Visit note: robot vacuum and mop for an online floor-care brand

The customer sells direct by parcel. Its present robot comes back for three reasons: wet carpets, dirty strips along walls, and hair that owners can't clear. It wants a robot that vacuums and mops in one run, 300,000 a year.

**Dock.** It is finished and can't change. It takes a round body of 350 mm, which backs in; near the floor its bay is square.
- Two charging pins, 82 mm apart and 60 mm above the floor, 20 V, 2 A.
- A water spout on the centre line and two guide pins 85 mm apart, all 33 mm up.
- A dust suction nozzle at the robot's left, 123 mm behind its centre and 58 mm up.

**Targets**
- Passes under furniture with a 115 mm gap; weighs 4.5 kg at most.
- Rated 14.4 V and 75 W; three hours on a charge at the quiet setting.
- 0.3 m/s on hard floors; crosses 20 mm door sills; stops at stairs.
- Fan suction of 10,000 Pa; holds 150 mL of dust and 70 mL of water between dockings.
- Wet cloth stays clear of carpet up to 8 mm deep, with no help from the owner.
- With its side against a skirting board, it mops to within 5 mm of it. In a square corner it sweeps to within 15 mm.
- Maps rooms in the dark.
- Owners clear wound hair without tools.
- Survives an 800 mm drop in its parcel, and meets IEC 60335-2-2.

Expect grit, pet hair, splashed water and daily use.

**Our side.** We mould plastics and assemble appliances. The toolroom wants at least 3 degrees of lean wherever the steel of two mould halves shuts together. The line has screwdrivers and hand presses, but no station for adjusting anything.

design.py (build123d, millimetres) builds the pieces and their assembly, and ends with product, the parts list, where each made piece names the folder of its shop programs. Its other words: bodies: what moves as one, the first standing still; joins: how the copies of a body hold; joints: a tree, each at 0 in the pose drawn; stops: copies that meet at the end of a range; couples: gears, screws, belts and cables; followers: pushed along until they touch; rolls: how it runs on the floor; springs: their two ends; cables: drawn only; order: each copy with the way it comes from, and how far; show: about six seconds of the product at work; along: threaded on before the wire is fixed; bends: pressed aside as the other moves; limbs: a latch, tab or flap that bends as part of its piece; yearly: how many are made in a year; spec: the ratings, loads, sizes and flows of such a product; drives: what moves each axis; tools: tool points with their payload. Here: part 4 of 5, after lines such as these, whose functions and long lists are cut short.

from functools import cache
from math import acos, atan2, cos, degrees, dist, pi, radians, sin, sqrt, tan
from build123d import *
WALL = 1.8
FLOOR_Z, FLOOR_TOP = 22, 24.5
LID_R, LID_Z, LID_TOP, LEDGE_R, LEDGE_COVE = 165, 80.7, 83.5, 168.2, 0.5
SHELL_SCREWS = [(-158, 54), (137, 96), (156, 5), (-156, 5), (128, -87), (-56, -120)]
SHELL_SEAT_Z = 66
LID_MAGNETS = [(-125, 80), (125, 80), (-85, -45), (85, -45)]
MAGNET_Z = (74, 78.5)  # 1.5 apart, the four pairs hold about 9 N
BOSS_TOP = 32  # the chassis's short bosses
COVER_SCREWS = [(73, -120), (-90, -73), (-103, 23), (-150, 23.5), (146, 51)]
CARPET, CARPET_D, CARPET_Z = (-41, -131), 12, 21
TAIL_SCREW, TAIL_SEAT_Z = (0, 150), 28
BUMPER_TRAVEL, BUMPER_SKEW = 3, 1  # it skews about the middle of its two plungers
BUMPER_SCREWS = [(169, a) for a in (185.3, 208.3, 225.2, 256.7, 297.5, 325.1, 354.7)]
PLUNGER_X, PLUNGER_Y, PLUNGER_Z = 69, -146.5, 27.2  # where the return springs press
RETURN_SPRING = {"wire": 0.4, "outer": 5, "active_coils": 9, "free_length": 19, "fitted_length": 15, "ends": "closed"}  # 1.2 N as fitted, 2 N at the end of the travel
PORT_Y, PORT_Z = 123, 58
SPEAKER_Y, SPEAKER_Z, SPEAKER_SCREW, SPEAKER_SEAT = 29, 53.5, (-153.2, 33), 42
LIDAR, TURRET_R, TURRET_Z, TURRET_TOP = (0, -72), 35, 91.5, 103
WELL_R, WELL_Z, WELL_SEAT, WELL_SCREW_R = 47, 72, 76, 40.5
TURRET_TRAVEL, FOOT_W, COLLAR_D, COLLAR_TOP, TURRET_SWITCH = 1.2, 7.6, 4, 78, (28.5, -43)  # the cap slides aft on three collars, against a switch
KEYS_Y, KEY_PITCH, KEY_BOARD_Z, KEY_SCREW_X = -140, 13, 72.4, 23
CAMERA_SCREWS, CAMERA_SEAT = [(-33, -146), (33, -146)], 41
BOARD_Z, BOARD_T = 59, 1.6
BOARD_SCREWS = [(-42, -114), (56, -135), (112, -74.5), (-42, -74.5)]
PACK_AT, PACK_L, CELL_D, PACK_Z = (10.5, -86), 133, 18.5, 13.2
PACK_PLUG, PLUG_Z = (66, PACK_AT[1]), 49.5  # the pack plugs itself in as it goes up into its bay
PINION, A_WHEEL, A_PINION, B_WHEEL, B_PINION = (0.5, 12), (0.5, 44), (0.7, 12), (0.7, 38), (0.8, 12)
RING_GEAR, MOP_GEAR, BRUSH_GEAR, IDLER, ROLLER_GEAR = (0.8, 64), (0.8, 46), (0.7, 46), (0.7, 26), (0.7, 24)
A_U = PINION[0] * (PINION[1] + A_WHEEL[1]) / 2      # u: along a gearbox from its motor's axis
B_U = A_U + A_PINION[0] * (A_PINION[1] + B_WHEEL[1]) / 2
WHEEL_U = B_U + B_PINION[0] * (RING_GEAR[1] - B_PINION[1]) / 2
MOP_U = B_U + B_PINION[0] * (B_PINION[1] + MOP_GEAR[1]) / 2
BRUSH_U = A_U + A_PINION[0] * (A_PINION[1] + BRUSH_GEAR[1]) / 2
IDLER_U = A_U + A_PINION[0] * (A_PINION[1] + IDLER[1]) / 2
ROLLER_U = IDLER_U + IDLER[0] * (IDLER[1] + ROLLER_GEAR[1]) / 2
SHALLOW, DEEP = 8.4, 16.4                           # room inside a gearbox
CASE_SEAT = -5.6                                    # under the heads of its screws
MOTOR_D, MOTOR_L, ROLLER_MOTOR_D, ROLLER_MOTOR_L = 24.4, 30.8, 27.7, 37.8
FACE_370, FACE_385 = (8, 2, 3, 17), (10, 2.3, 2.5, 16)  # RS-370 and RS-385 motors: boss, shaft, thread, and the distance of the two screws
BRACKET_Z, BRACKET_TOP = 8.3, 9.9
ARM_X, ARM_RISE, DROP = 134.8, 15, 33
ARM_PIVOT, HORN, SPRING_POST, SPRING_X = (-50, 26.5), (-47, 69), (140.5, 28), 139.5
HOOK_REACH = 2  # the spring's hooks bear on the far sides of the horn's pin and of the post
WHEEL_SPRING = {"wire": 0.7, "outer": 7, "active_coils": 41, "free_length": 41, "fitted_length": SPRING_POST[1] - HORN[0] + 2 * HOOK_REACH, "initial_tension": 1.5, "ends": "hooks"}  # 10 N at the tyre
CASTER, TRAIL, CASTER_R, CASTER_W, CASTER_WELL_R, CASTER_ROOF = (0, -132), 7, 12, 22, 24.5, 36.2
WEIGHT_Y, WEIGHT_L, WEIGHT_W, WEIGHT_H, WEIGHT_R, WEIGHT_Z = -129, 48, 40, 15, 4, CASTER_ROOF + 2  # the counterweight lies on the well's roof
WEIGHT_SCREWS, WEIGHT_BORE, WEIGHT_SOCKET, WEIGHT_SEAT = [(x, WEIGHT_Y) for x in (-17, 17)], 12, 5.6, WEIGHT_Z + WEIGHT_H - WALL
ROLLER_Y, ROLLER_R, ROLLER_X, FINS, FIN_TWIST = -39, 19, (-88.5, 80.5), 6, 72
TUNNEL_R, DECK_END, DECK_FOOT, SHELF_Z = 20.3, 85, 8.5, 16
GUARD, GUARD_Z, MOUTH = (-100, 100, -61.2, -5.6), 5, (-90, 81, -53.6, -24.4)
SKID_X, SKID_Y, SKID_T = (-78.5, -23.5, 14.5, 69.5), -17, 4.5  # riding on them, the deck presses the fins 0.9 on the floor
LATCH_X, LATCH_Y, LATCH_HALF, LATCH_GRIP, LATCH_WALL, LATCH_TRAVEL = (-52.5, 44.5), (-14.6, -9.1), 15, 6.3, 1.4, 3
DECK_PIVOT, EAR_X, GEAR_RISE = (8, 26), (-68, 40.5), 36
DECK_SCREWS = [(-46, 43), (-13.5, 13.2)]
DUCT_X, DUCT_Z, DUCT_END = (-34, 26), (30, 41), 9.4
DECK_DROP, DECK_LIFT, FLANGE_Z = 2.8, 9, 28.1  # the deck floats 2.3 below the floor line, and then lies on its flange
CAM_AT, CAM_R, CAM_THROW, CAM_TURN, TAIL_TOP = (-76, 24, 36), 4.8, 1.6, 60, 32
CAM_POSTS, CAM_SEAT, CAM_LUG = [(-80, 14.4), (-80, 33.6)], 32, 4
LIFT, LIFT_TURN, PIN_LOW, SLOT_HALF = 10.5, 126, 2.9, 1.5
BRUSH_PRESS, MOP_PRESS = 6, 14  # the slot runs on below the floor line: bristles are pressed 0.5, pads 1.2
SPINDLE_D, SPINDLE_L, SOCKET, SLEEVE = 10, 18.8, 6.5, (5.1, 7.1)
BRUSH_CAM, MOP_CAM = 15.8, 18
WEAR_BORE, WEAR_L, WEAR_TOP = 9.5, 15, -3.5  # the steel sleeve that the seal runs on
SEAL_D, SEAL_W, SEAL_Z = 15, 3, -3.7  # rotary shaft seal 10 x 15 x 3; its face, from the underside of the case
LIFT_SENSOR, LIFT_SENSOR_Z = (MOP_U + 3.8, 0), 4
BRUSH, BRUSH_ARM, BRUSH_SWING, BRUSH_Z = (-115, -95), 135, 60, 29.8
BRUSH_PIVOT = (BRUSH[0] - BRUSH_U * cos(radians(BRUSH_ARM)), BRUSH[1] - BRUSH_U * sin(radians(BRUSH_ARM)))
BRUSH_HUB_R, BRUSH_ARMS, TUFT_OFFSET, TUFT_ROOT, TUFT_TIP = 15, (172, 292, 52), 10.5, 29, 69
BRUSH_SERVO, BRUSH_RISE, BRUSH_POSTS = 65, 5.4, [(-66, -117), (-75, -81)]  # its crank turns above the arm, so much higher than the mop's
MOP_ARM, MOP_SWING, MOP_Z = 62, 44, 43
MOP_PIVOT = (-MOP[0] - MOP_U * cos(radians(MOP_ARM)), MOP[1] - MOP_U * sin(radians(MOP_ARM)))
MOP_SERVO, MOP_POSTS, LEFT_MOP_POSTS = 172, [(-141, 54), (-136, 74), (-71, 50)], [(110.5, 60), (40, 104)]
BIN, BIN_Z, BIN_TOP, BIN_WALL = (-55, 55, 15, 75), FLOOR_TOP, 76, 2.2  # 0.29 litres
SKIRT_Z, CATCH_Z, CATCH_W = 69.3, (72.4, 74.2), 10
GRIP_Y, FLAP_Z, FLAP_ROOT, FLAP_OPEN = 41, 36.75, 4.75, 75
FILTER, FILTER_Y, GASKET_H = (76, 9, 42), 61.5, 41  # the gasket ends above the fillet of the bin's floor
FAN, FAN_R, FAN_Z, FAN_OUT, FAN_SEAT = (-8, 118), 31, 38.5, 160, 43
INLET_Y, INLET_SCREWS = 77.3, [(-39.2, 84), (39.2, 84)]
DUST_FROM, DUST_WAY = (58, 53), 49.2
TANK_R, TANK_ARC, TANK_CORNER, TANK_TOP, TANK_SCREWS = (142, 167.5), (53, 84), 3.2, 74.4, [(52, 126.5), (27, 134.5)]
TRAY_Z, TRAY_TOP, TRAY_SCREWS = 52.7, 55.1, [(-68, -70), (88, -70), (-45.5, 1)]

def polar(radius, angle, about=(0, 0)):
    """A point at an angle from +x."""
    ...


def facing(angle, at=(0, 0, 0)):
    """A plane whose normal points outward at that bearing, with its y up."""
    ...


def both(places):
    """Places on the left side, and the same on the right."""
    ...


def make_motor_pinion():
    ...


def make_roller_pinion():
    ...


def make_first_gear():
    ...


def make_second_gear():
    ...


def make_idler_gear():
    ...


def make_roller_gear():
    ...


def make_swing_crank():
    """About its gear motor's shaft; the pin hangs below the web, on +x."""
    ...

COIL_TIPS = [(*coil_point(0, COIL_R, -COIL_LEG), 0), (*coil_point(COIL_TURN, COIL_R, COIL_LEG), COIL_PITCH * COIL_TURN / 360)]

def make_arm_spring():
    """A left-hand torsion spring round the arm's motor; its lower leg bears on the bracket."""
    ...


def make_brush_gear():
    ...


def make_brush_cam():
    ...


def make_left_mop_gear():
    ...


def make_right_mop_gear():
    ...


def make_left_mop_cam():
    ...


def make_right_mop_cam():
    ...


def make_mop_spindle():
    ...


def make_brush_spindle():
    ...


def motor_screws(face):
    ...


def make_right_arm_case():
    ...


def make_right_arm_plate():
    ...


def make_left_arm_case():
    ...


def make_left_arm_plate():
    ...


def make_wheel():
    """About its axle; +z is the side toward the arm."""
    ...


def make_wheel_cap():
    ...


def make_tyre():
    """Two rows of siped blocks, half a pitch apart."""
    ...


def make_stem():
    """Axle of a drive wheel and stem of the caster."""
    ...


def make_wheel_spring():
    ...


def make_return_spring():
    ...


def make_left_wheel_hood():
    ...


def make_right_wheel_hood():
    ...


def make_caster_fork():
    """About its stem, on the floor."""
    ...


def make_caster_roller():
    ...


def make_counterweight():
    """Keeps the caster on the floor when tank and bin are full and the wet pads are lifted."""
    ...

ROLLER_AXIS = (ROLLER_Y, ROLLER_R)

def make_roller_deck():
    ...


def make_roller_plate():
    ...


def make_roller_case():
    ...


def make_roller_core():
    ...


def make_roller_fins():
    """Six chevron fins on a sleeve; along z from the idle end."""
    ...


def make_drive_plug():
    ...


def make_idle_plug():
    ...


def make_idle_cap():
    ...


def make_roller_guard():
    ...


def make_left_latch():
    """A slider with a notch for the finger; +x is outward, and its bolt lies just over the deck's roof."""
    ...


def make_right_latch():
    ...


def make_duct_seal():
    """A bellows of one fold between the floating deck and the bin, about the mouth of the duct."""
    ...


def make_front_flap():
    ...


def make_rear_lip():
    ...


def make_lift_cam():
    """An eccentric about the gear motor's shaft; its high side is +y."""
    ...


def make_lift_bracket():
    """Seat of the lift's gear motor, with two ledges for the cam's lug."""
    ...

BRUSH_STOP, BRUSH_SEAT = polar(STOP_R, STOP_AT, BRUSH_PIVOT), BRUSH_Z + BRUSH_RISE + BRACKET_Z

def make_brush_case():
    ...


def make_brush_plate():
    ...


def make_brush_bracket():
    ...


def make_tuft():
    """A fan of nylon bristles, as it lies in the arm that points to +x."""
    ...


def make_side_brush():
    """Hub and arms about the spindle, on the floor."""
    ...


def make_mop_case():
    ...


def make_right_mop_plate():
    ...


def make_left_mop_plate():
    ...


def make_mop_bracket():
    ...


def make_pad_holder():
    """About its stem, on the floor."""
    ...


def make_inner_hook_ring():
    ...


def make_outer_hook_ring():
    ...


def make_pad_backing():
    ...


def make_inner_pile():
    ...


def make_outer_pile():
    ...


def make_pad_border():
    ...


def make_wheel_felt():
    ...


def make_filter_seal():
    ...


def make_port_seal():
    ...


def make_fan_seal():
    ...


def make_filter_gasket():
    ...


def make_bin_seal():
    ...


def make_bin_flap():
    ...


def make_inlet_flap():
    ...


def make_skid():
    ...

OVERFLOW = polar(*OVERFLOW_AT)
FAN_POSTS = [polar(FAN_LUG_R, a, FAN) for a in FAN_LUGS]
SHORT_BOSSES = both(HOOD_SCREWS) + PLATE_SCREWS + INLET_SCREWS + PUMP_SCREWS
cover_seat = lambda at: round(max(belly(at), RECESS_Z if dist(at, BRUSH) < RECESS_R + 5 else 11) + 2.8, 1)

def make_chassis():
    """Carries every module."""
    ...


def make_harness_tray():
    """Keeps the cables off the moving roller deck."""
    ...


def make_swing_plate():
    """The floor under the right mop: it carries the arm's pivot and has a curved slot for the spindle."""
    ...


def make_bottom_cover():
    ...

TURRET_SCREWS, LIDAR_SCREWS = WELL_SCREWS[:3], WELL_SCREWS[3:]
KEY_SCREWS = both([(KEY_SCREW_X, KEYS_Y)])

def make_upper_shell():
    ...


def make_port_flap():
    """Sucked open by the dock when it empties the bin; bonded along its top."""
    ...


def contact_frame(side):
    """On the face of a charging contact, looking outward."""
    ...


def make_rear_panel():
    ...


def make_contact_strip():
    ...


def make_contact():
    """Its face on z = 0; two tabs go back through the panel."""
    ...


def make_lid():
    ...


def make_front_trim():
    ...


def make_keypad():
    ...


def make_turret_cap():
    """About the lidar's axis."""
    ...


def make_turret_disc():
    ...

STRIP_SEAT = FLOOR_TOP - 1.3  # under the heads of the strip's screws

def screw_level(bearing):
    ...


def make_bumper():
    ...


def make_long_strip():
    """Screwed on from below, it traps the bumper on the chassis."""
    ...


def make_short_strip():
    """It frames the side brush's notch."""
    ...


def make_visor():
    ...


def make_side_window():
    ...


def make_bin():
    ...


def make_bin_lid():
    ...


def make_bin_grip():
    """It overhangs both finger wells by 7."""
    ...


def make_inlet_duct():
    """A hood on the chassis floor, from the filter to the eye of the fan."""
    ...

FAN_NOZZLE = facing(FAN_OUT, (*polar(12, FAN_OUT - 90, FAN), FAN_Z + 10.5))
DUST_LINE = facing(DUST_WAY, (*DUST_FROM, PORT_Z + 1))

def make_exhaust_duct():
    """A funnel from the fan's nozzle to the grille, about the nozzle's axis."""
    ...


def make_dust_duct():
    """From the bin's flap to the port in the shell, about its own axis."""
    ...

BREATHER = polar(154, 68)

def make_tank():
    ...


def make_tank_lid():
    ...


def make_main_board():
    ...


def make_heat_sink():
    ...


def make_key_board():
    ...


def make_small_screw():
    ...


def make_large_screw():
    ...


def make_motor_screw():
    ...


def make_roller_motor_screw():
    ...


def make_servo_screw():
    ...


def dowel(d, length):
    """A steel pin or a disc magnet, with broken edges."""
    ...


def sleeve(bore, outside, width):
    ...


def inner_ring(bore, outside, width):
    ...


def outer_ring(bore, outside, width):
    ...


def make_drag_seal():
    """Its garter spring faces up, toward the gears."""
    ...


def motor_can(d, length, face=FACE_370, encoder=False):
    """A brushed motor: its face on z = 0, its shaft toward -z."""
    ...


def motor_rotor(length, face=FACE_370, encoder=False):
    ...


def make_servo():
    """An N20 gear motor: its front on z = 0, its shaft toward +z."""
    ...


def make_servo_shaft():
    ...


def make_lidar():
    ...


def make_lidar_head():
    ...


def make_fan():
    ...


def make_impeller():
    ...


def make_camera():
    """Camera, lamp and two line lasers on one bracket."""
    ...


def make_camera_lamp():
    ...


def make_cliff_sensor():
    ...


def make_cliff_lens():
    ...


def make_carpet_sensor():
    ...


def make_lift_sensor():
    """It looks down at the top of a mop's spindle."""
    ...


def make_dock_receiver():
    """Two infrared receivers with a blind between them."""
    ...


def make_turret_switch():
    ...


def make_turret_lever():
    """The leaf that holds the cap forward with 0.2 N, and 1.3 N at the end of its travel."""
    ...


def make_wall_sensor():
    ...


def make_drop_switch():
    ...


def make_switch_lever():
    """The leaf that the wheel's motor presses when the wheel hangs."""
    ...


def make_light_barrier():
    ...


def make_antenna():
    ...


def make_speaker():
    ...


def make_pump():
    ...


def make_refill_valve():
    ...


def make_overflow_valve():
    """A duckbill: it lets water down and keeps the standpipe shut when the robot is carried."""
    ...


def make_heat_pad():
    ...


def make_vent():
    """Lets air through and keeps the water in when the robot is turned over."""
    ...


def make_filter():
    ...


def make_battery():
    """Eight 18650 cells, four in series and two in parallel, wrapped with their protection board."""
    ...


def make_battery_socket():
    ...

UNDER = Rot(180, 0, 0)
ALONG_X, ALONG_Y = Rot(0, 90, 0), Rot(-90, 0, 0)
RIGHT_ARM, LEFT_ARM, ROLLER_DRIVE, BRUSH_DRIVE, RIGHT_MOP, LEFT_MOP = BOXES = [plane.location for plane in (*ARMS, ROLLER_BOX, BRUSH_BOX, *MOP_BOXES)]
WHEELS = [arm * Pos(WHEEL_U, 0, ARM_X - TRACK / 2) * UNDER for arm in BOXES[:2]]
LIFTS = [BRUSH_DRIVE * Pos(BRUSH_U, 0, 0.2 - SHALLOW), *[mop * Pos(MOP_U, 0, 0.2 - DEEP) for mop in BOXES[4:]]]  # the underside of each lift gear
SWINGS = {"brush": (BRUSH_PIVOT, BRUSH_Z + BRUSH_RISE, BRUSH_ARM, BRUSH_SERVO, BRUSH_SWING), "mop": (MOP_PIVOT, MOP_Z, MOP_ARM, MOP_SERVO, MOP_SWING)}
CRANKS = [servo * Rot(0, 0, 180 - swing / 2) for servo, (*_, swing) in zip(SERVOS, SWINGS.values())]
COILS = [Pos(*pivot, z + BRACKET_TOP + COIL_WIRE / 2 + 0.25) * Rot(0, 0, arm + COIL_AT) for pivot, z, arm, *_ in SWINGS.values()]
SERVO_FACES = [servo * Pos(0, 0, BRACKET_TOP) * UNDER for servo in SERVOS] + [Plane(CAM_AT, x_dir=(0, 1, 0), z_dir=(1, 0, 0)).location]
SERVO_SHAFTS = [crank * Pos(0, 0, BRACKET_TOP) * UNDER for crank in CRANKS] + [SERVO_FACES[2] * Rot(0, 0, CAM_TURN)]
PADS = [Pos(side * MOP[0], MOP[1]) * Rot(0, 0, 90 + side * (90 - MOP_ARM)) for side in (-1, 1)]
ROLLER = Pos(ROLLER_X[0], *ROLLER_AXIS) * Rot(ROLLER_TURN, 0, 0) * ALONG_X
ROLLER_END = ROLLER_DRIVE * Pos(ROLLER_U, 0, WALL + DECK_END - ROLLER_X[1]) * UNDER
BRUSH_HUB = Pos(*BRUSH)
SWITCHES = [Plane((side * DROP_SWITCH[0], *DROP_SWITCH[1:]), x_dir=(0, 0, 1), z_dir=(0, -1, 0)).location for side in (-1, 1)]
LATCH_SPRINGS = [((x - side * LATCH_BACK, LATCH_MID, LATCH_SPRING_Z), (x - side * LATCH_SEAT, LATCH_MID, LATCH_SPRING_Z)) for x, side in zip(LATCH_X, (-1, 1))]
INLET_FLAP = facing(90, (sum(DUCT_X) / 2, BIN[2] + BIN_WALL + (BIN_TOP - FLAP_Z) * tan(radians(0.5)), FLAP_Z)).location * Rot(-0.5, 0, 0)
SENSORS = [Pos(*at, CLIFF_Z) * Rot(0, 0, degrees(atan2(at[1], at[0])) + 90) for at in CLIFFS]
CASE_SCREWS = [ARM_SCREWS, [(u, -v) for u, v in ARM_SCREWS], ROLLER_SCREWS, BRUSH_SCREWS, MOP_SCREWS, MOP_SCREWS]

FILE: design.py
POST_SCREWS = {  # what small screws hold on the chassis's towers and in the upper shell's well, and the height at which their heads bear
    "lift bracket": (CAM_POSTS, CAM_SEAT + 2), "brush bracket": (BRUSH_POSTS + [BRUSH_STOP], BRUSH_Z + BRUSH_RISE + BRACKET_TOP), "mop bracket": (MOP_POSTS, MOP_Z + BRACKET_TOP), "left mop": (LEFT_MOP_POSTS, MOP_Z + WALL),
    "tray": (TRAY_SCREWS, TRAY_Z + 2), "fan": (FAN_POSTS, FAN_SEAT + WALL), "tank": (TANK_SCREWS, TANK_TOP + 1.6), "camera": (CAMERA_SCREWS, CAMERA_SEAT + WALL),
    "speaker": ([SPEAKER_SCREW], SPEAKER_SEAT + WALL), "board": (BOARD_SCREWS, BOARD_Z + BOARD_T),
    "lidar": (LIDAR_SCREWS, WELL_SEAT + WALL), "turret": (TURRET_SCREWS, COLLAR_TOP + 0.5), "counterweight": (WEIGHT_SCREWS, WEIGHT_Z + WEIGHT_H)}
SPRING_ENDS = [((side * SPRING_X, HORN[0] - HOOK_REACH, HORN[1]), (side * SPRING_X, HORN[0] - HOOK_REACH + WHEEL_SPRING["fitted_length"], HORN[1])) for side in (-1, 1)]

if __name__ == "__main__":
    assembly = Compound(children=[
        make_chassis(),  # Chassis-1
        make_bottom_cover(),  # Bottom cover-1
        make_swing_plate(),  # Swing plate-1
        make_harness_tray(),  # Harness tray-1
        make_upper_shell(),  # Upper shell-1
        make_rear_panel(),  # Rear panel-1
        make_contact_strip(),  # Contact strip-1
        *[contact_frame(side).location * make_contact() for side in (-1, 1)],  # Contact
        make_dock_receiver(),  # Dock receiver-1
        make_port_flap(),  # Port flap-1
        make_lid(),  # Lid-1
        make_front_trim(),  # Front trim-1
        make_keypad(),  # Keypad-1
        *[Pos(*at, z) * dowel(6, 3) for z in MAGNET_Z for at in LID_MAGNETS],  # Lid magnet
        Pos(*LIDAR) * make_turret_cap(),  # Turret cap-1
        Pos(*LIDAR, TURRET_TOP - 1) * make_turret_disc(),  # Turret disc-1
        *[Pos(*at, COLLAR_TOP) * sleeve(2.7, 6, 0.5) for at in TURRET_SCREWS],  # Turret washer
        make_turret_switch(),  # Turret switch-1
        make_turret_lever(),  # Turret lever-1
        Pos(*LIDAR) * make_lidar(),  # Lidar-1
        Pos(*LIDAR) * make_lidar_head(),  # Lidar head-1
        make_bumper(),  # Bumper-1
        make_long_strip(),  # Long strip-1
        make_short_strip(),  # Short strip-1
        make_visor(),  # Visor-1
        make_side_window(),  # Side window-1
        make_wall_sensor(),  # Wall sensor-1
        *[Pos(x, PLUNGER_Y, PLUNGER_Z) * ALONG_Y * make_return_spring() for x in (-PLUNGER_X, PLUNGER_X)],  # Return spring
        *[Pos(*ends[0]) * Rot(0, -side * 90, 0) * make_return_spring() for ends, side in zip(LATCH_SPRINGS, (-1, 1))],  # Return spring
        *[Pos(x, PLUNGER_Y, 31.6) * make_light_barrier() for x in (-PLUNGER_X, PLUNGER_X)],  # Bumper sensor
        # what the six gearboxes share
        *[box * Pos(0, 0, -8.1 if k < 3 else -4) * make_motor_pinion() for k, box in enumerate(BOXES) if k != 2],  # Motor pinion
        ROLLER_DRIVE * Pos(0, 0, -8.1) * make_roller_pinion(),  # Roller pinion-1
        *[box * (Pos(A_U, 0, -8) if k < 3 else Pos(A_U, 0, -0.4) * UNDER) * make_first_gear() for k, box in enumerate(BOXES)],  # First gear
        *[box * Pos(B_U, 0, -4.4) * make_second_gear() for box in BOXES[:2]],  # Second gear
        *[box * Pos(B_U, 0, -3.7) * UNDER * make_second_gear() for box in BOXES[4:]],  # Second gear

        *[box * Pos(u, 0, -SHALLOW - WALL) * dowel(2, 12) for box, u in (*[(box, A_U) for box in BOXES[:4]], (ROLLER_DRIVE, IDLER_U))],  # Short gear pin
        *[box * Pos(A_U, 0, -DEEP - WALL) * dowel(2, 20) for box in BOXES[4:]],  # Long gear pin
        *[box * Pos(B_U, 0, -depth - WALL) * dowel(3, 20) for box, depth in zip(BOXES[:2] + BOXES[4:], (SHALLOW, SHALLOW, DEEP, DEEP))],  # Thick gear pin
        *[box * Pos(*at) * UNDER * make_motor_screw() for box in BOXES[:2] + BOXES[3:] for at in motor_screws(FACE_370)],  # Motor screw
        *[ROLLER_DRIVE * Pos(*at) * UNDER * make_roller_motor_screw() for at in motor_screws(FACE_385)],  # Roller motor screw
        *[box * Pos(*at, CASE_SEAT) * UNDER * make_small_screw() for box, places in zip(BOXES, CASE_SCREWS) for at in places],  # Case screw
        *[face * make_servo() for face in SERVO_FACES],  # Gear motor
        *[shaft * make_servo_shaft() for shaft in SERVO_SHAFTS],  # Gear motor shaft
        *[face * Pos(x, 0, 1.6) * make_servo_screw() for face in SERVO_FACES for x in (-4.5, 4.5)],  # Gear motor screw
        *[crank * make_swing_crank() for crank in CRANKS],  # Swing crank
        *[at * make_arm_spring() for at in COILS],  # Arm spring
        # drive wheels
        RIGHT_ARM * make_right_arm_plate(),  # Right arm plate-1
        RIGHT_ARM * make_right_arm_case(),  # Right arm case-1
        LEFT_ARM * make_left_arm_plate(),  # Left arm plate-1
        LEFT_ARM * make_left_arm_case(),  # Left arm case-1
        *[arm * Pos(0, 0, WALL) * motor_can(MOTOR_D, MOTOR_L, FACE_370, True) for arm in BOXES[:2]],  # Wheel motor
        *[arm * Pos(0, 0, WALL) * motor_rotor(MOTOR_L, FACE_370, True) for arm in BOXES[:2]],  # Wheel rotor
        *[arm * Pos(WHEEL_U, 0, WALL) * make_wheel_felt() for arm in BOXES[:2]],  # Wheel felt
        *[wheel * make_wheel() for wheel in WHEELS],  # Wheel
        *[wheel * make_tyre() for wheel in WHEELS],  # Tyre
        *[wheel * make_wheel_cap() for wheel in WHEELS],  # Wheel cap
        *[wheel * Pos(0, 0, -4.4) * sleeve(5.05, 9, 8) for wheel in WHEELS],  # Wheel bush
        *[wheel * Pos(0, 0, -4.6) * UNDER * make_stem() for wheel in WHEELS],  # Stem
        *[Pos(x - 25, *ARM_PIVOT) * ALONG_X * dowel(4, 50) for x in (-126.6, 126.6)],  # Arm pin
        *[Pos(*ends[0]) * ALONG_Y * make_wheel_spring() for ends in SPRING_ENDS],  # Wheel spring
        *[at * make_drop_switch() for at in SWITCHES],  # Drop switch
        *[at * make_switch_lever() for at in SWITCHES],  # Switch lever
        make_right_wheel_hood(),  # Right wheel hood-1
        make_left_wheel_hood(),  # Left wheel hood-1
        # caster
        Pos(*CASTER) * make_caster_fork(),  # Caster fork-1
        Pos(*CASTER, 50.2) * make_stem(),  # Stem-3
        Pos(0, CASTER[1] + TRAIL, CASTER_R) * ALONG_X * make_caster_roller(),  # Caster roller-1
        Pos(-15, CASTER[1] + TRAIL, CASTER_R) * ALONG_X * dowel(3, 30),  # Caster axle-1
        make_counterweight(),  # Counterweight-1
        # roller deck
        make_roller_deck(),  # Roller deck-1
        *[Pos(x - 7, *DECK_PIVOT) * ALONG_X * dowel(3, 14) for x in EAR_X],  # Deck pin
        ROLLER_DRIVE * make_roller_plate(),  # Roller plate-1
        ROLLER_DRIVE * make_roller_case(),  # Roller case-1
        *[Pos(DECK_END + WALL, *at) * ALONG_X * make_small_screw() for at in DECK_SCREWS],  # Deck screw
        ROLLER_DRIVE * Pos(0, 0, WALL) * motor_can(ROLLER_MOTOR_D, ROLLER_MOTOR_L, FACE_385),  # Roller motor-1
        ROLLER_DRIVE * Pos(0, 0, WALL) * motor_rotor(ROLLER_MOTOR_L, FACE_385),  # Roller rotor-1
        ROLLER_DRIVE * Pos(IDLER_U, 0, -4.6) * make_idler_gear(),  # Idler gear-1
        ROLLER_DRIVE * Pos(ROLLER_U, 0, 0) * make_roller_gear(),  # Roller gear-1
        ROLLER_DRIVE * Pos(ROLLER_U, 0, 0) * outer_ring(12, 21, 5),  # Roller bearing outer-1
        ROLLER_DRIVE * Pos(ROLLER_U, 0, 0) * inner_ring(12, 21, 5),  # Roller bearing inner-1
        ROLLER * make_roller_core(),  # Roller core-1
        ROLLER * make_roller_fins(),  # Roller fins-1
        ROLLER_END * make_drive_plug(),  # Drive plug-1
        ROLLER * make_idle_plug(),  # Idle plug-1
        ROLLER * Pos(0, 0, -4.3) * dowel(3, 10),  # Idle pin-1
        Pos(ROLLER_X[0] - 1.3, *ROLLER_AXIS) * Rot(0, -90, 0) * make_idle_cap(),  # Idle cap-1
        ROLLER * Pos(0, 0, -4.3) * outer_ring(3, 7, 3),  # Idle bearing outer-1
        ROLLER * Pos(0, 0, -4.3) * inner_ring(3, 7, 3),  # Idle bearing inner-1
        make_roller_guard(),  # Roller guard-1
        Pos(LATCH_X[0], 0) * make_right_latch(),  # Right latch-1
        Pos(LATCH_X[1], 0) * make_left_latch(),  # Left latch-1
        make_front_flap(),  # Front flap-1
        make_rear_lip(),  # Rear lip-1
        *[Pos(x, SKID_Y, GUARD_Z - SKID_T) * make_skid() for x in SKID_X],  # Skid
        facing(90, (sum(DUCT_X) / 2, DUCT_END, sum(DUCT_Z) / 2)).location * make_duct_seal(),  # Duct seal-1
        SERVO_SHAFTS[2] * Pos(0, 0, 5) * make_lift_cam(),  # Lift cam-1
        make_lift_bracket(),  # Lift bracket-1
        # side brush
        BRUSH_DRIVE * make_brush_case(),  # Brush case-1
        BRUSH_DRIVE * make_brush_plate(),  # Brush plate-1
        Pos(*BRUSH_PIVOT, BRUSH_Z) * make_brush_bracket(),  # Brush bracket-1
        *[box * Pos(0, 0, WALL) * motor_can(MOTOR_D, MOTOR_L) for box in BOXES[3:]],  # Spin motor
        *[box * Pos(0, 0, WALL) * motor_rotor(MOTOR_L) for box in BOXES[3:]],  # Spin rotor
        LIFTS[0] * make_brush_gear(),  # Brush gear-1
        LIFTS[0] * make_brush_cam(),  # Brush cam-1
        LIFTS[0] * Pos(0, 0, PIN_LOW) * make_brush_spindle(),  # Brush spindle-1
        *[lift * Pos(-6.75, 0, PIN_LOW) * ALONG_X * dowel(2, 13.5) for lift in LIFTS],  # Cross pin
        *[lift * Pos(0, 0, PIN_LOW + WEAR_TOP - WEAR_L) * sleeve(WEAR_BORE, SPINDLE_D, WEAR_L) for lift in LIFTS],  # Wear sleeve
        *[lift * Pos(0, 0, SEAL_Z - WALL - 0.2) * make_drag_seal() for lift in LIFTS],  # Drag seal
        BRUSH_HUB * make_side_brush(),  # Side brush-1
        *[BRUSH_HUB * Rot(0, 0, a) * make_tuft() for a in BRUSH_ARMS],  # Bristle tuft
        LIFTS[0] * Pos(0, 0, PIN_LOW + 8 - SPINDLE_L) * dowel(6, 3),  # Brush magnet-1
        LIFTS[0] * Pos(0, 0, PIN_LOW - SPINDLE_L - 3) * dowel(4, 11),  # Brush pin-1
        # mops
        *[mop * make_mop_case() for mop in BOXES[4:]],  # Mop case
        RIGHT_MOP * make_right_mop_plate(),  # Right mop plate-1
        LEFT_MOP * make_left_mop_plate(),  # Left mop plate-1
        *[mop * Pos(*LIFT_SENSOR, LIFT_SENSOR_Z) * make_lift_sensor() for mop in BOXES[4:]],  # Lift sensor
        Pos(*MOP_PIVOT, MOP_Z) * make_mop_bracket(),  # Mop bracket-1
        LIFTS[1] * make_right_mop_gear(),  # Right mop gear-1
        LIFTS[1] * make_right_mop_cam(),  # Right mop cam-1
        LIFTS[2] * make_left_mop_gear(),  # Left mop gear-1
        LIFTS[2] * make_left_mop_cam(),  # Left mop cam-1
        *[lift * Pos(0, 0, MOP_CAM - 5) * outer_ring(17, 26, 5) for lift in LIFTS[1:]],  # Mop bearing outer
        *[lift * Pos(0, 0, MOP_CAM - 5) * inner_ring(17, 26, 5) for lift in LIFTS[1:]],  # Mop bearing inner
        *[lift * Pos(0, 0, PIN_LOW) * make_mop_spindle() for lift in LIFTS[1:]],  # Mop spindle
        *[lift * Pos(0, 0, PIN_LOW + 8 - SPINDLE_L) * dowel(6, 3) for lift in LIFTS[1:]],  # Mop magnet
        *[lift * Pos(0, 0, PIN_LOW - SPINDLE_L - 4) * dowel(4, 12) for lift in LIFTS[1:]],  # Holder pin
        *[at * make_pad_holder() for at in PADS],  # Pad holder
        *[at * Pos(0, 0, 5) * make_inner_hook_ring() for at in PADS],  # Inner hook ring
        *[at * Pos(0, 0, 5) * make_outer_hook_ring() for at in PADS],  # Outer hook ring
        *[at * Pos(0, 0, 4) * make_pad_backing() for at in PADS],  # Pad backing
        *[at * make_inner_pile() for at in PADS],  # Inner pile
        *[at * make_outer_pile() for at in PADS],  # Outer pile
        *[at * make_pad_border() for at in PADS],  # Pad border
        # air and water
        make_bin(),  # Bin-1
        make_bin_lid(),  # Bin lid-1
        Pos(0, GRIP_Y, BIN_TOP + BIN_WALL) * make_bin_grip(),  # Bin grip-1
        INLET_FLAP * make_inlet_flap(),  # Inlet flap-1
        Pos(0, FILTER_Y, BIN_Z + BIN_WALL) * make_filter(),  # Filter-1
        facing(90, (0, FILTER_Y + FILTER[1], BIN_Z + BIN_WALL + FILTER[2] - GASKET_H / 2)).location * make_filter_gasket(),  # Filter gasket-1
        Pos(0, (BIN[2] + BIN[3]) / 2, SKIRT_Z) * make_bin_seal(),  # Bin seal-1
        (facing(0, (BIN[1] - 0.15, DUST_FROM[1], PORT_Z + 1)).location * Rot(0.5, 0, 0)) * make_bin_flap(),  # Bin flap-1
        facing(270, (0, INLET_Y + 0.2, FLOOR_TOP + 23.5)).location * make_filter_seal(),  # Filter seal-1
        make_inlet_duct(),  # Inlet duct-1
        Pos(*FAN, FAN_Z - 2) * make_fan_seal(),  # Fan seal-1
        Pos(*FAN) * make_fan(),  # Fan-1
        Pos(*FAN) * make_impeller(),  # Impeller-1
        FAN_NOZZLE.location * make_exhaust_duct(),  # Exhaust duct-1
        DUST_LINE.location * make_dust_duct(),  # Dust duct-1
        facing(180, (BIN[1] + 3.1, DUST_FROM[1], PORT_Z + 1)).location * make_port_seal(),  # Port seal-1
        make_tank(),  # Tank-1
        make_tank_lid(),  # Tank lid-1
        Pos(*BREATHER, TANK_TOP + 1.6) * make_vent(),  # Tank vent-1
        Pos(*OVERFLOW, FLOOR_TOP) * make_overflow_valve(),  # Overflow valve-1
        make_pump(),  # Pump-1
        make_refill_valve(),  # Refill valve-1
        # electrics
        Pos(*PACK_AT, PACK_Z) * make_battery(),  # Battery-1
        Pos(*PACK_PLUG, PLUG_Z) * make_battery_socket(),  # Battery socket-1
        Pos(0, 0, BOARD_Z) * make_main_board(),  # Main board-1
        make_heat_sink(),  # Heat sink-1
        make_heat_pad(),  # Heat pad-1
        Pos(0, KEYS_Y, KEY_BOARD_Z) * make_key_board(),  # Key board-1
        make_camera(),  # Camera-1
        make_camera_lamp(),  # Camera lamp-1
        *[at * make_cliff_sensor() for at in SENSORS],  # Cliff sensor
        *[at * make_cliff_lens() for at in SENSORS],  # Cliff lens
        Pos(*CARPET, CARPET_Z) * make_carpet_sensor(),  # Carpet sensor-1
        make_speaker(),  # Speaker-1
        make_antenna(),  # Antenna-1
        # screws
        *[Pos(*at, BOSS_TOP + 2) * make_large_screw() for at in SHORT_BOSSES],  # Module screw
        *[Pos(*at, z) * make_small_screw() for places, z in POST_SCREWS.values() for at in places],  # Post screw
        *[Pos(*at, KEY_BOARD_Z) * UNDER * make_small_screw() for at in KEY_SCREWS],  # Key board screw
        *[Pos(*at, SHELL_SEAT_Z - 2) * UNDER * make_large_screw() for at in SHELL_SCREWS],  # Shell screw
        Pos(*TAIL_SCREW, TAIL_SEAT_Z) * UNDER * make_large_screw(),  # Tail screw-1
        *[Pos(*at, cover_seat(at)) * UNDER * make_large_screw() for at in COVER_SCREWS],  # Cover screw
        *[Pos(*polar(*at), STRIP_SEAT + screw_level(at[1])) * UNDER * make_small_screw() for at in BUMPER_SCREWS],  # Strip screw
    ])


# ---------------------------------------------------------------- product

def of(piece, first=1, last=None):
    """The names of a run of copies."""
    return [f"{piece}-{k}" for k in range(first, (last or first) + 1)]


def each(*pieces, n=1):
    """The nth copy of several pieces."""
    return [f"{piece}-{n}" for piece in pieces]


def put(copies, way=None, travel=20, **more):
    return {"put": [copies] if isinstance(copies, str) else copies, **({"from": way, "travel": travel} if way else {}), **more}


def made(material, finish, *names, **more):
    return {name: {"folder": name.lower().replace(" ", "_"), "material": material, "finish": finish, **more} for name in names}


def unit(bought, material, finish, parts, **more):
    """A bought unit: its parts and their grams."""
    return {name: {"bought": bought, "material": material, "finish": finish, "grams": grams, **(more if k == 0 else {})} for k, (name, grams) in enumerate(parts.items())}


def hinge(name, on, at, axis, limits=None, **more):
    return {"name": name, "type": "hinge", "on": on, "moves": name, "at": list(at), "axis": list(axis), **({"range": limits} if limits else {}), **more}


def gear(name, box, on, u=0):
    """A shaft of a gearbox."""
    return hinge(name, on, (box * Pos(u, 0)).position, Plane(box).z_dir)


def mesh(follows, drive, ratio, *between):
    return {"follows": follows, "drive": drive, "ratio": ratio, "between": list(between)}


UP, DOWN, FORE, AFT, RIGHT, LEFT = [0, 0, 1], [0, 0, -1], [0, -1, 0], [0, 1, 0], [-1, 0, 0], [1, 0, 0]
BLACK, WHITE, GREY, DARK, NATURAL, SMOKE = "#141414 plastic", "#f2f2f0 plastic", "#b4b4b4 plastic", "#404042 plastic", "#e8e4d8 plastic", "#0c0c10 plastic"
TAPPED = lambda d, pitch, places, depth: [{"male": False, "d": d, "pitch": pitch, "from": [x, y, 0], "to": [x, y, depth]} for x, y in places]
THREADS_370, THREADS_385 = (TAPPED(face[2], pitch, motor_screws(face), 4) for face, pitch in ((FACE_370, 0.5), (FACE_385, 0.45)))  # the machine screws carry a locking patch
SIDES = ("right", "left")
DRIVES = ("right wheel", "left wheel", "roller", "side brush", "right mop", "left mop")
CARRIERS = ("right arm", "left arm", "deck", "brush arm", "mop arm", "chassis")
MOTORS = [each("Wheel motor", "Wheel rotor", n=n) for n in (1, 2)] + [each("Roller motor", "Roller rotor")] + [each("Spin motor", "Spin rotor", n=n) for n in (1, 2, 3)]
PLATES = each("Right arm plate", "Left arm plate", "Roller plate", "Brush plate", "Right mop plate", "Left mop plate")
CASES = each("Right arm case", "Left arm case", "Roller case", "Brush case") + of("Mop case", 1, 2)
PINS = [each("Short gear pin", "Thick gear pin", n=n) for n in (1, 2)] + [["Short gear pin-3", "Short gear pin-5"], ["Short gear pin-4"]] + [
    [f"Long gear pin-{n}", f"Thick gear pin-{n + 2}"] for n in (1, 2)]
PINIONS = of("Motor pinion", 1, 2) + ["Roller pinion-1"] + of("Motor pinion", 3, 5)
MOTOR_SCREWS = [of("Motor screw", n, n + 1) for n in (1, 3)] + [of("Roller motor screw", 1, 2)] + [of("Motor screw", n, n + 1) for n in (5, 7, 9)]
LATCHES = each("Right latch", "Left latch")
PAD_LAYERS = ("Inner hook ring", "Outer hook ring", "Pad backing", "Inner pile", "Outer pile", "Pad border")
ROLLER_PARTS = each("Roller core", "Roller fins", "Drive plug", "Idle plug", "Idle pin", "Idle bearing inner")
TUFTS = of("Bristle tuft", 1, 3)


def gearbox(k):
    """What stands still in a gearbox."""
    return [PLATES[k], CASES[k], MOTORS[k][0], *PINS[k], *MOTOR_SCREWS[k], *of("Case screw", 3 * k + 1, 3 * k + 3)]


def post_screws(name):
    first = 1
    for holds, (places, _) in POST_SCREWS.items():
        if holds == name:
            return of("Post screw", first, first + len(places) - 1)
        first += len(places)


def gearbox_steps(k, gears, case=None):
    """Motor on its plate, then pinion, pins and gears, and the case over them."""
    back = [round(v) for v in Plane(BOXES[k]).z_dir]
    front = [-v for v in back]
    return [put(PLATES[k]), put(MOTORS[k], back, 45), put(MOTOR_SCREWS[k], front), put(PINIONS[k], front), put(PINS[k], front, 25),
            *[put(g, front, 35) for g in gears], put(case or CASES[k], front, 35), put(of("Case screw", 3 * k + 1, 3 * k + 3), front)]


def servo_steps(n, bracket):
    return [put(bracket), put(each("Gear motor", "Gear motor shaft", n=n), UP, 15), put(of("Gear motor screw", 2 * n - 1, 2 * n), DOWN, 10), put(f"Swing crank-{n}", DOWN, 12)]


def lift_steps(n, gear_copy, spindle, cam):
    return [put(spindle), put(f"Wear sleeve-{n}", DOWN), put(f"Cross pin-{n}", [round(v, 4) for v in Plane(LIFTS[n - 1]).x_dir], 16), put(gear_copy, DOWN, 35), put(cam, UP, 20)]


def group(name, *steps):
    return {"group": name, "steps": list(steps)}


pieces = {
    **made("PC-ABS V0", BLACK, "Chassis", "Bottom cover"),  # they enclose the battery
    **made("PC-ABS", BLACK, "Harness tray", "Roller deck", "Roller guard"),
    **made("PC-ABS", WHITE, "Bumper", "Long strip", "Short strip", "Rear panel", "Turret cap"),
    **made("ABS", BLACK, "Wheel cap", "Roller core", "Drive plug", "Idle plug", "Idle cap", "Inlet duct", "Exhaust duct"),
    **made("ABS", WHITE, "Upper shell", "Dust duct"),
    **made("ABS", "#c9b38a paint", "Turret disc"),
    **made("PC", WHITE, "Lid", "Front trim"),
    **made("PC", SMOKE, "Visor", "Side window", "Contact strip"),
    **made("PC", "clear", "Bin", "Bin lid", "Bin grip", "Tank", "Tank lid"),
    **made("PC-ABS", DARK, "Pad holder"),
    **made("PA6-GF30", BLACK, "Right arm plate", "Left arm plate", "Right arm case", "Left arm case", "Right wheel hood", "Left wheel hood", "Roller plate", "Roller case",
           "Mop case", "Right mop plate", "Left mop plate", "Swing plate", "Caster fork", "Lift bracket"),
    **made("PA6-GF30", WHITE, "Brush plate", "Brush case"),
    **made("PA6", NATURAL, "Motor pinion", "Roller pinion", "Second gear", "Idler gear", "Brush gear", "Brush cam", "Mop spindle"),
    **made("acetal (POM)", WHITE, "First gear", "Roller gear", "Swing crank", "Lift cam", "Brush spindle", "Right mop gear", "Left mop gear", "Right mop cam", "Left mop cam"),
    **made("acetal (POM)", BLACK, "Wheel", "Caster roller", "Brush bracket", "Mop bracket", "Right latch", "Left latch"),
    **made("TPU", "black rubber", "Tyre", "Side brush", "Front flap"),
    **made("TPU", GREY, "Rear lip"),
    **made("TPU", WHITE, "Port flap"),
    **made("silicone", WHITE, "Keypad"),
    **made("silicone", "#58585a plastic", "Roller fins"),
    **made("rubber NBR", "black rubber", "Bin flap", "Inlet flap", "Duct seal"),
    **made("foam", "black rubber", "Filter seal", "Port seal", "Fan seal", "Filter gasket", "Bin seal"),  # soft and skinned, 5 kPa at 25 to 37%: the bin slides out with about 10 N
    **made("felt", BLACK, "Skid", "Wheel felt"),
    **made("fabric", GREY, *PAD_LAYERS),
    **made("cold-heading steel C10C", "zinc steel", "Stem"),
    **made("sintered steel", "blackened steel", "Counterweight"),
    **made("brass C260", "nickel", "Contact"),
    **made("spring steel", "steel", "Wheel spring", "Return spring"),
    **made("spring steel", "steel", "Arm spring", flexible=True),  # wound up as it is fitted, so that its leg passes the hook
    **made("aluminium 6063-T6", "aluminium", "Heat sink"),
    **made("FR4", "green", "Main board", "Key board"),
    **{name: {"bought": "TAPPING 2.2x6.5"} for name in ("Case screw", "Post screw", "Key board screw")},
    **{name: {"bought": "TAPPING 2.2x6.5", "finish": "blackened steel"} for name in ("Deck screw", "Strip screw")},
    **{name: {"bought": "TAPPING 2.9x9.5", "finish": "blackened steel"} for name in ("Module screw", "Shell screw", "Tail screw", "Cover screw")},
    **{name: {"bought": size} for name, size in {
        "Motor screw": "ISO7045 M3x5", "Roller motor screw": "ISO7045 M2.5x5", "Turret washer": "ISO7089 M2.5", "Idle pin": "ISO2338 3x10",
        "Gear motor screw": "ISO7045 M1.6x3", "Lid magnet": "MAGNET 6x3", "Mop magnet": "MAGNET 6x3", "Brush magnet": "MAGNET 6x3", "Roller bearing outer": "BEARING 6801", "Roller bearing inner": "BEARING 6801",
        "Idle bearing outer": "BEARING 683", "Idle bearing inner": "BEARING 683", "Mop bearing outer": "BEARING 6803", "Mop bearing inner": "BEARING 6803"}.items()},
    **{name: {"bought": f"steel pin {d} x {length}, hardened, knurled 0.2 over size {where}", "material": "steel", "finish": "steel", "grams": round(0.0062 * d * d * length, 1)} for where, pins in {
        "for 1.8 at the end that goes into the plate, the rest ground": {"Short gear pin": (2, 12), "Long gear pin": (2, 20), "Thick gear pin": (3, 20)},
        "for 3 at the end that goes in last, the rest ground": {"Caster axle": (3, 30)},
        "where it is pressed in": {"Cross pin": (2, 13.5), "Arm pin": (4, 50), "Deck pin": (3, 14), "Holder pin": (4, 12), "Brush pin": (4, 11)}}.items() for name, (d, length) in pins.items()},
    **unit("rotary shaft seal 10 x 15 x 3 with garter spring, FKM, greased", "rubber FKM", "black rubber", {"Drag seal": 0.6}),
    **unit("shaft wear sleeve 10 x 9.5 x 15, polished", "stainless steel 304", "steel", {"Wear sleeve": 0.9}),
    **unit("sintered bronze bush 5 x 9 x 8", "sintered bronze", "bronze", {"Wheel bush": 2.3}),
    **unit("brushed DC motor 370 with knurled shaft and Hall encoder, 14.4 V 6 W, 5600 rpm, 7 mN m", "steel", "zinc steel", {"Wheel motor": 58, "Wheel rotor": 2}, threads=THREADS_370),
    **unit("brushed DC motor 370 with knurled shaft and PTC thermal cut-out, 14.4 V 8 W, 8900 rpm, 6 mN m", "steel", "zinc steel", {"Spin motor": 54, "Spin rotor": 1}, threads=THREADS_370),
    **unit("brushed DC motor 385 with knurled shaft and PTC thermal cut-out, 14.4 V 12 W, 9500 rpm, 9 mN m", "steel", "zinc steel", {"Roller motor": 77, "Roller rotor": 1.6}, threads=THREADS_385),
    **unit("N20 gear motor with flat terminals, 12 V, 20 rpm, 0.1 N m", "steel", "brass", {"Gear motor": 8.5, "Gear motor shaft": 1.5}, threads=TAPPED(1.6, 0.35, both([(4.5, 0)]), -1.5)),
    **unit("360 degree laser scanner with its spin motor, 5 V 2 W, 300 rpm", "ABS", SMOKE, {"Lidar": 95, "Lidar head": 55}),
    **unit("brushless suction fan motor with driver, 14.4 V 42 W, 12000 Pa", "PA6-GF30", BLACK, {"Fan": 150, "Impeller": 30}),
    **unit("camera and line laser module with lamp, 5 V 1.5 W", "PC", SMOKE, {"Camera": 45, "Camera lamp": 0.3}),
    **unit("infrared cliff sensor, 3.3 V 20 mA", "PC", SMOKE, {"Cliff sensor": 1.6, "Cliff lens": 0.3}),
    **unit("ultrasonic carpet sensor 300 kHz, 5 V", "aluminium", "#8a8a8a paint", {"Carpet sensor": 2.5}),
    **unit("infrared wall distance sensor, 3.3 V 20 mA", "PC", SMOKE, {"Wall sensor": 2}),
    **unit("reflective optical sensor, 3.3 V 10 mA", "PC", SMOKE, {"Lift sensor": 0.2}),
    **unit("twin infrared docking receiver, 3.3 V 2 mA", "PC", SMOKE, {"Dock receiver": 1.2}),
    **unit("sealed detector switch with a spring leaf, 30 V 0.1 A", "PBT-GF30", BLACK, {"Turret switch": 0.3, "Turret lever": 0.02}),
    **unit("slotted light barrier, 3.3 V 10 mA", "PC", BLACK, {"Bumper sensor": 0.6}),
    **unit("subminiature leaf-lever microswitch, 30 V 0.1 A", "PBT-GF30", BLACK, {"Drop switch": 1, "Switch lever": 0.05}),
    **unit("boxed loudspeaker, 8 ohm 2 W", "ABS", BLACK, {"Speaker": 12}),
    **unit("self-adhesive Wi-Fi antenna, 2.4 GHz", "PET", BLACK, {"Antenna": 0.3}),
    **unit("twin-outlet peristaltic pump, 5 V 1 W", "acetal (POM)", WHITE, {"Pump": 32}),
    **unit("non-return refill valve, 4 mm", "ABS", GREY, {"Refill valve": 0.8}),
    **unit("duckbill valve 4.8 mm, opens at 3 mbar", "silicone", WHITE, {"Overflow valve": 0.1}),
    **unit("self-adhesive silicone-free thermal gap pad 30 x 20 x 1.9, 3 W/mK", "rubber", GREY, {"Heat pad": 3.2}),
    **unit("ePTFE vent membrane on a self-adhesive PET ring, 8 mm", "PET", WHITE, {"Tank vent": 0.03}),

    **unit("three-way battery socket with sprung blades, 10 A", "PA6", BLACK, {"Battery socket": 1.5}),
    **unit("pleated washable filter E12, 76 x 42 x 9, in an ABS frame", "ABS", WHITE, {"Filter": 16}),
    **unit("lithium-ion battery 14.4 V 6400 mAh, eight 18650 cells, with protection board and thermistor", "lithium-ion cells", "#2a4a8a plastic", {"Battery": 430}),
    "Bristle tuft": {"bought": "tuft of nylon bristles 0.2 mm, 50 long", "material": "PA6", "finish": "#8c8782 plastic", "grams": 0.3, "flexible": True},
}
pieces["Camera lamp"]["finish"] = "#fff6d8 plastic"
for leaf in ("Switch lever", "Turret lever"):
    pieces[leaf] |= {"material": "stainless spring steel 301", "finish": "steel", "flexible": True}
pieces["Cliff lens"]["finish"] = "#3c3c44 plastic"

bodies = {
    "chassis": ["Chassis-1"],
    "bumper": each("Bumper", "Long strip", "Short strip", "Visor", "Side window", "Wall sensor") + of("Strip screw", 1, len(BUMPER_SCREWS)),
    "lid": ["Lid-1", *of("Lid magnet", 5, 8)],
    "bin": each("Bin", "Bin lid", "Bin seal", "Filter", "Filter gasket", "Bin flap", "Bin grip", "Inlet flap"),
    "turret": each("Turret cap", "Turret disc"), "right latch": LATCHES[:1], "left latch": LATCHES[1:],
    "lidar": ["Lidar head-1"], "fan": ["Impeller-1"],
    "caster": each("Caster fork", "Caster axle") + ["Stem-3"], "caster roller": ["Caster roller-1"],
    "deck": gearbox(2) + each("Roller deck", "Roller bearing outer", "Idle cap", "Idle bearing outer", "Roller guard", "Front flap", "Rear lip", "Duct seal")
    + of("Deck pin", 1, 2) + of("Deck screw", 1, 2) + of("Skid", 1, 4),
    "roller": ROLLER_PARTS + each("Roller gear", "Roller bearing inner"), "roller idler": ["Idler gear-1"],
    "lift cam": ["Lift cam-1", "Gear motor shaft-3"],
    "brush arm": gearbox(3) + ["Drag seal-1"], "brush crank": each("Swing crank", "Gear motor shaft"),
    "side brush": each("Brush gear", "Brush cam"), "side brush lift": each("Brush spindle", "Wear sleeve", "Cross pin", "Side brush", "Brush magnet", "Brush pin") + TUFTS,
    "mop arm": gearbox(4) + ["Mop bearing outer-1", "Drag seal-2", "Lift sensor-1"], "mop crank": each("Swing crank", "Gear motor shaft", n=2),
}
joins = [
    ["Rear panel-1", "Upper shell-1", "glue"], ["Contact strip-1", "Rear panel-1", "glue"], ["Port flap-1", "Upper shell-1", "glue"], ["Dust duct-1", "Upper shell-1", "weld"],
    ["Port seal-1", "Dust duct-1", "glue"], ["Refill valve-1", "Rear panel-1", "glue"], ["Front trim-1", "Upper shell-1", "snap"], ["Turret disc-1", "Turret cap-1", "glue"],
    *[[copy, "Contact strip-1", "glue"] for copy in of("Contact", 1, 2)],
    *[[copy, "Upper shell-1" if k < 4 else "Lid-1", "glue"] for k, copy in enumerate(of("Lid magnet", 1, 8))],
    *[[strip, "Bumper-1", "press"] for strip in each("Long strip", "Short strip")],  # their pegs; screws hold the rest
    ["Visor-1", "Bumper-1", "glue"], ["Side window-1", "Bumper-1", "glue"], ["Wall sensor-1", "Side window-1", "glue"],
    *[[copy, "Chassis-1", "snap"] for copy in of("Cliff sensor", 1, 4) + ["Battery socket-1"]], *[[copy, "Chassis-1", "press"] for copy in of("Bumper sensor", 1, 2)],
    *[[copy, "Chassis-1", "glue"] for copy in of("Drop switch", 1, 2)],  # hot melt in their seats
    ["Turret switch-1", "Upper shell-1", "press"], ["Dock receiver-1", "Rear panel-1", "press"], ["Overflow valve-1", "Tank-1", "press"], ["Heat pad-1", "Heat sink-1", "glue"],
    ["Bin lid-1", "Bin-1", "snap"], ["Bin grip-1", "Bin lid-1", "weld"], ["Inlet flap-1", "Bin-1", "glue"], ["Bin seal-1", "Bin lid-1", "glue"], ["Filter gasket-1", "Filter-1", "glue"],
    ["Inlet duct-1", "Chassis-1", "glue"],  # screwed down on a bead of sealant
    ["Bin flap-1", "Bin-1", "glue"], ["Filter seal-1", "Inlet duct-1", "glue"], ["Fan seal-1", "Inlet duct-1", "glue"],
    ["Exhaust duct-1", "Fan-1", "press"], ["Tank lid-1", "Tank-1", "weld"], ["Tank vent-1", "Tank lid-1", "glue"],
    ["Stem-3", "Caster fork-1", "press"], ["Caster axle-1", "Caster fork-1", "press"],
    *[[pin, "Roller deck-1", "press"] for pin in of("Deck pin", 1, 2)], ["Duct seal-1", "Roller deck-1", "glue"], ["Roller guard-1", "Roller deck-1", "snap"],
    ["Roller guard-1", "Roller plate-1", "snap"], ["Antenna-1", "Upper shell-1", "glue"],
    *[[copy, "Roller guard-1", "glue"] for copy in each("Front flap", "Rear lip") + of("Skid", 1, 4)],
    ["Roller bearing outer-1", "Roller plate-1", "press"], ["Roller gear-1", "Roller bearing inner-1", "press"], ["Idle bearing outer-1", "Idle cap-1", "press"],
    ["Roller fins-1", "Roller core-1", "overmould"], ["Drive plug-1", "Roller core-1", "glue"], ["Idle plug-1", "Roller core-1", "glue"],
    ["Idle pin-1", "Idle plug-1", "press"], ["Idle pin-1", "Idle bearing inner-1", "press"],
    ["Lift cam-1", "Gear motor shaft-3", "press"], *[each("Swing crank", "Gear motor shaft", n=n) + ["press"] for n in (1, 2)],
    ["Brush cam-1", "Brush gear-1", "press"], ["Cross pin-1", "Brush spindle-1", "press"],
    ["Brush magnet-1", "Brush spindle-1", "press"], ["Brush pin-1", "Side brush-1", "press"], ["Brush pin-1", "Brush magnet-1", "magnet"], *[[tuft, "Side brush-1", "overmould"] for tuft in TUFTS],
    *[[f"Drag seal-{n}", CASES[n + 2], "press"] for n in (1, 2, 3)],
    *[[sleeve_copy, spindle, "press"] for sleeve_copy, spindle in zip(of("Wear sleeve", 1, 3), ["Brush spindle-1", *of("Mop spindle", 1, 2)])],
]
joints = [
    {"name": "bumper", "type": "turn-slide", "on": "chassis", "moves": "bumper", "at": [0, PLUNGER_Y, PLUNGER_Z], "axis": AFT, "about": UP,  # a hit on a flank drives that side's plunger in
     "range": {"slide": [0, BUMPER_TRAVEL], "turn": [-BUMPER_SKEW, BUMPER_SKEW]}, "after": {"bumper.slide": BUMPER_TRAVEL / 2}},
    {"name": "turret", "type": "slide", "on": "chassis", "moves": "turret", "at": [*LIDAR, WELL_SEAT], "axis": AFT, "range": [0, TURRET_TRAVEL]},
    *[{"name": f"{side} latch", "type": "slide", "on": "deck", "moves": f"{side} latch", "at": list(ends[0]), "axis": inward, "range": [0, LATCH_TRAVEL]}
      for side, ends, inward in zip(SIDES, LATCH_SPRINGS, (LEFT, RIGHT))],
    {"name": "lid", "type": "slide", "on": "chassis", "moves": "lid", "at": [0, 0, LID_Z], "axis": UP, "range": [0, 80], "loose": True},  # its magnets hold it
    {"name": "bin", "type": "slide", "on": "chassis", "moves": "bin", "at": [0, BIN[2], BIN_Z], "axis": UP, "range": [0, 62], "loose": True, "after": {"lid": 80}},
    hinge("lidar", "chassis", (*LIDAR, TURRET_Z), UP), hinge("fan", "chassis", (*FAN, FAN_Z), UP),
    hinge("caster", "chassis", (*CASTER, CASTER_ROOF), UP), hinge("caster roller", "caster", (0, CASTER[1] + TRAIL, CASTER_R), LEFT),
    hinge("deck", "chassis", (0, *DECK_PIVOT), RIGHT, [-DECK_DROP, DECK_LIFT], lifted=True), hinge("lift cam", "chassis", CAM_AT, LEFT, [-CAM_TURN, 180 - CAM_TURN]),
    gear("roller", ROLLER_DRIVE, "deck", ROLLER_U), gear("roller idler", ROLLER_DRIVE, "deck", IDLER_U),
    *[joint for (name, (pivot, z, *_, swing)), crank in zip(SWINGS.items(), CRANKS) for joint in (
        hinge(f"{name} arm", "chassis", (*pivot, z), UP, [0, swing]), hinge(f"{name} crank", "chassis", crank.position, UP, [0, 180 + swing]))],
    gear("side brush", BRUSH_DRIVE, "brush arm", BRUSH_U),
]
# The gear motors run against their stops at a limited current, and the controller sees it rise
stops = [{"joint": joint, "at": end, "between": between} for joint, ends, between in (
    ("bumper.slide", (0,), each("Long strip", "Chassis")), ("bumper.slide", (BUMPER_TRAVEL,), each("Bumper", "Chassis")), ("turret", (0, TURRET_TRAVEL), each("Turret cap", "Upper shell")),
    *[(f"{side} latch", (0, LATCH_TRAVEL), [latch, "Roller guard-1"]) for side, latch in zip(SIDES, LATCHES)],
    ("deck", (-DECK_DROP,), each("Roller deck", "Chassis")), ("lift cam", (-CAM_TURN, 180 - CAM_TURN), each("Lift cam", "Lift bracket")),
    ("brush arm", (0, BRUSH_SWING), each("Brush plate", "Chassis")), ("brush crank", (0, 180 + BRUSH_SWING), each("Swing crank", "Brush bracket")),
    ("mop arm", (0, MOP_SWING), each("Mop case", "Swing plate")), ("mop crank", (0, 180 + MOP_SWING), ["Swing crank-2", "Mop bracket-1"])) for end in ends]
couples = [
    mesh("roller idler", "roller", -ROLLER_GEAR[1] / IDLER[1], "Idler gear-1", "Roller gear-1"),
    mesh("roller first gear", "roller idler", -IDLER[1] / A_PINION[1], "First gear-3", "Idler gear-1"),
    mesh("side brush first gear", "side brush", -BRUSH_GEAR[1] / A_PINION[1], "First gear-4", "Brush gear-1"),
]
springs = [{"copy": f"Return spring-{n}", "from": ["bumper", [x, PLUNGER_Y, PLUNGER_Z]], "to": ["chassis", [x, PLUNGER_Y + RETURN_SPRING["fitted_length"], PLUNGER_Z]]}
           for n, x in ((1, -PLUNGER_X), (2, PLUNGER_X))]
springs += [{"copy": f"Return spring-{n}", "from": [f"{side} latch", list(ends[0])], "to": ["deck", list(ends[1])]} for n, side, ends in zip((3, 4), SIDES, LATCH_SPRINGS)]
springs += [{"copy": f"Arm spring-{n}", "from": ["chassis", list((at * Pos(COIL_TIPS[0])).position)], "to": [f"{name} arm", list((at * Pos(COIL_TIPS[1])).position)]}
            for n, name, at in zip((1, 2), SWINGS, COILS)]

for k, side in enumerate(SIDES):
    n, arm, wheel, mop, name = k + 1, f"{side} arm", f"{side} wheel", f"{side} mop", side.title()
    hood, mop_gear, mop_cam = each(f"{name} wheel hood", f"{name} mop gear", f"{name} mop cam")
    bodies |= {arm: gearbox(k) + each("Stem", "Arm pin", "Wheel felt", n=n), wheel: each("Wheel", "Tyre", "Wheel cap", "Wheel bush", n=n), f"{wheel} second gear": [f"Second gear-{n}"],
               mop: [mop_gear, mop_cam, f"Mop bearing inner-{n}"], f"{mop} second gear": [f"Second gear-{n + 2}"],
               f"{mop} lift": each("Mop spindle", "Mop magnet", "Holder pin", "Pad holder", *PAD_LAYERS, n=n) + each("Cross pin", "Wear sleeve", n=n + 1)}
    joins += [[f"Stem-{n}", PLATES[k], "press"], [f"Arm pin-{n}", CASES[k], "press"], [mop_cam, mop_gear, "press"], [mop_cam, f"Mop bearing inner-{n}", "press"],
              [f"Mop bearing outer-{n}", PLATES[k + 4], "press"], [f"Cross pin-{n + 1}", f"Mop spindle-{n}", "press"],
              [f"Wheel felt-{n}", PLATES[k], "glue"], [f"Lift sensor-{n}", PLATES[k + 4], "press"]]
    joins += [each(a, b, n=n) + [how] for a, b, how in (
        ("Tyre", "Wheel", "overmould"), ("Wheel cap", "Wheel", "snap"), ("Wheel bush", "Wheel", "press"), ("Mop magnet", "Mop spindle", "glue"), ("Holder pin", "Pad holder", "press"),
        ("Holder pin", "Mop magnet", "magnet"), ("Inner hook ring", "Pad holder", "glue"), ("Outer hook ring", "Pad holder", "glue"),
        ("Pad backing", "Outer hook ring", "sew"),  # hook and loop, which peels off
        ("Inner pile", "Pad backing", "sew"), ("Outer pile", "Pad backing", "sew"), ("Pad border", "Pad backing", "sew"))]
    joints += [hinge(arm, "chassis", ((2 * k - 1) * ARM_X, *ARM_PIVOT), RIGHT, [0, DROP], lifted=True), gear(wheel, BOXES[k], arm, WHEEL_U), gear(f"{wheel} second gear", BOXES[k], arm, B_U),
               gear(mop, BOXES[k + 4], CARRIERS[k + 4], MOP_U), gear(f"{mop} second gear", BOXES[k + 4], CARRIERS[k + 4], B_U)]
    stops += [{"joint": arm, "at": end, "between": [PLATES[k], hood]} for end in (0, DROP)]
    couples += [mesh(f"{wheel} second gear", wheel, RING_GEAR[1] / B_PINION[1], f"Second gear-{n}", f"Wheel-{n}"),
                mesh(f"{wheel} first gear", f"{wheel} second gear", -B_WHEEL[1] / A_PINION[1], f"First gear-{n}", f"Second gear-{n}"),
                mesh(f"{mop} second gear", mop, -MOP_GEAR[1] / B_PINION[1], f"Second gear-{n + 2}", mop_gear),
                mesh(f"{mop} first gear", f"{mop} second gear", -B_WHEEL[1] / A_PINION[1], f"First gear-{n + 4}", f"Second gear-{n + 2}")]
    springs.append({"copy": f"Wheel spring-{n}", "from": [arm, list(SPRING_ENDS[k][0])], "to": ["chassis", list(SPRING_ENDS[k][1])]})

for k, drive in enumerate(DRIVES):
    n = k + 1
    bodies |= {f"{drive} rotor": [MOTORS[k][1], PINIONS[k]], f"{drive} first gear": [f"First gear-{n}"]}
    joins += [[PINIONS[k], MOTORS[k][1], "press"], *[[pin, PLATES[k], "press"] for pin in PINS[k]]]
    joints += [gear(f"{drive} rotor", BOXES[k], CARRIERS[k]), gear(f"{drive} first gear", BOXES[k], CARRIERS[k], A_U)]
    couples.append(mesh(f"{drive} rotor", f"{drive} first gear", -A_WHEEL[1] / PINION[1], PINIONS[k], f"First gear-{n}"))

# Held back by its drag seal (about 3 N against 1 N of wet pad), a spindle climbs the cam when its motor reverses; a sensor over each mop's spindle tells that it is up.
# Running forward it screws down, and the pads take the weight that the wheel springs leave over: about 4 N each.
# The right pad runs clockwise from above, so that the floor's drag on it helps the spring to swing it out.
for k, (drive, hand, press) in enumerate(zip(DRIVES[3:], (1, -1, 1), (BRUSH_PRESS, MOP_PRESS, MOP_PRESS))):
    joints.append({"name": f"{drive} lift", "type": "screw", "on": drive, "moves": f"{drive} lift", "at": list(LIFTS[k].position), "axis": UP,
                   "pitch": hand * LIFT * 360 / LIFT_TURN, "range": sorted((-hand * press, hand * LIFT_TURN)), "holds_by": each("Drag seal", "Wear sleeve", n=k + 1)})

order = [  # "poured": moulded over the piece before it
    *[step for k, side in enumerate(SIDES) for step in (
        group(f"{side} wheel", put(f"Wheel-{k + 1}"), put(f"Tyre-{k + 1}", in_place="poured"), put(f"Wheel bush-{k + 1}", [1 - 2 * k, 0, 0])),
        group(f"{side} wheel module", *gearbox_steps(k, each("Second gear", "First gear", n=k + 1)),
              *[put(copy, [1 - 2 * k, 0, 0], 30) for copy in (f"Wheel felt-{k + 1}", f"@{side} wheel", f"Stem-{k + 1}", f"Wheel cap-{k + 1}")]))],
    group("roller drive", put(PLATES[2]), put(each("Roller bearing outer", "Roller bearing inner"), LEFT), *gearbox_steps(2, each("Roller gear", "Idler gear") + ["First gear-3"])[1:]),
    group("roller deck", put("Roller deck-1"), put("@roller drive", LEFT, 50), put(of("Deck screw", 1, 2), LEFT), put("Duct seal-1", AFT)),
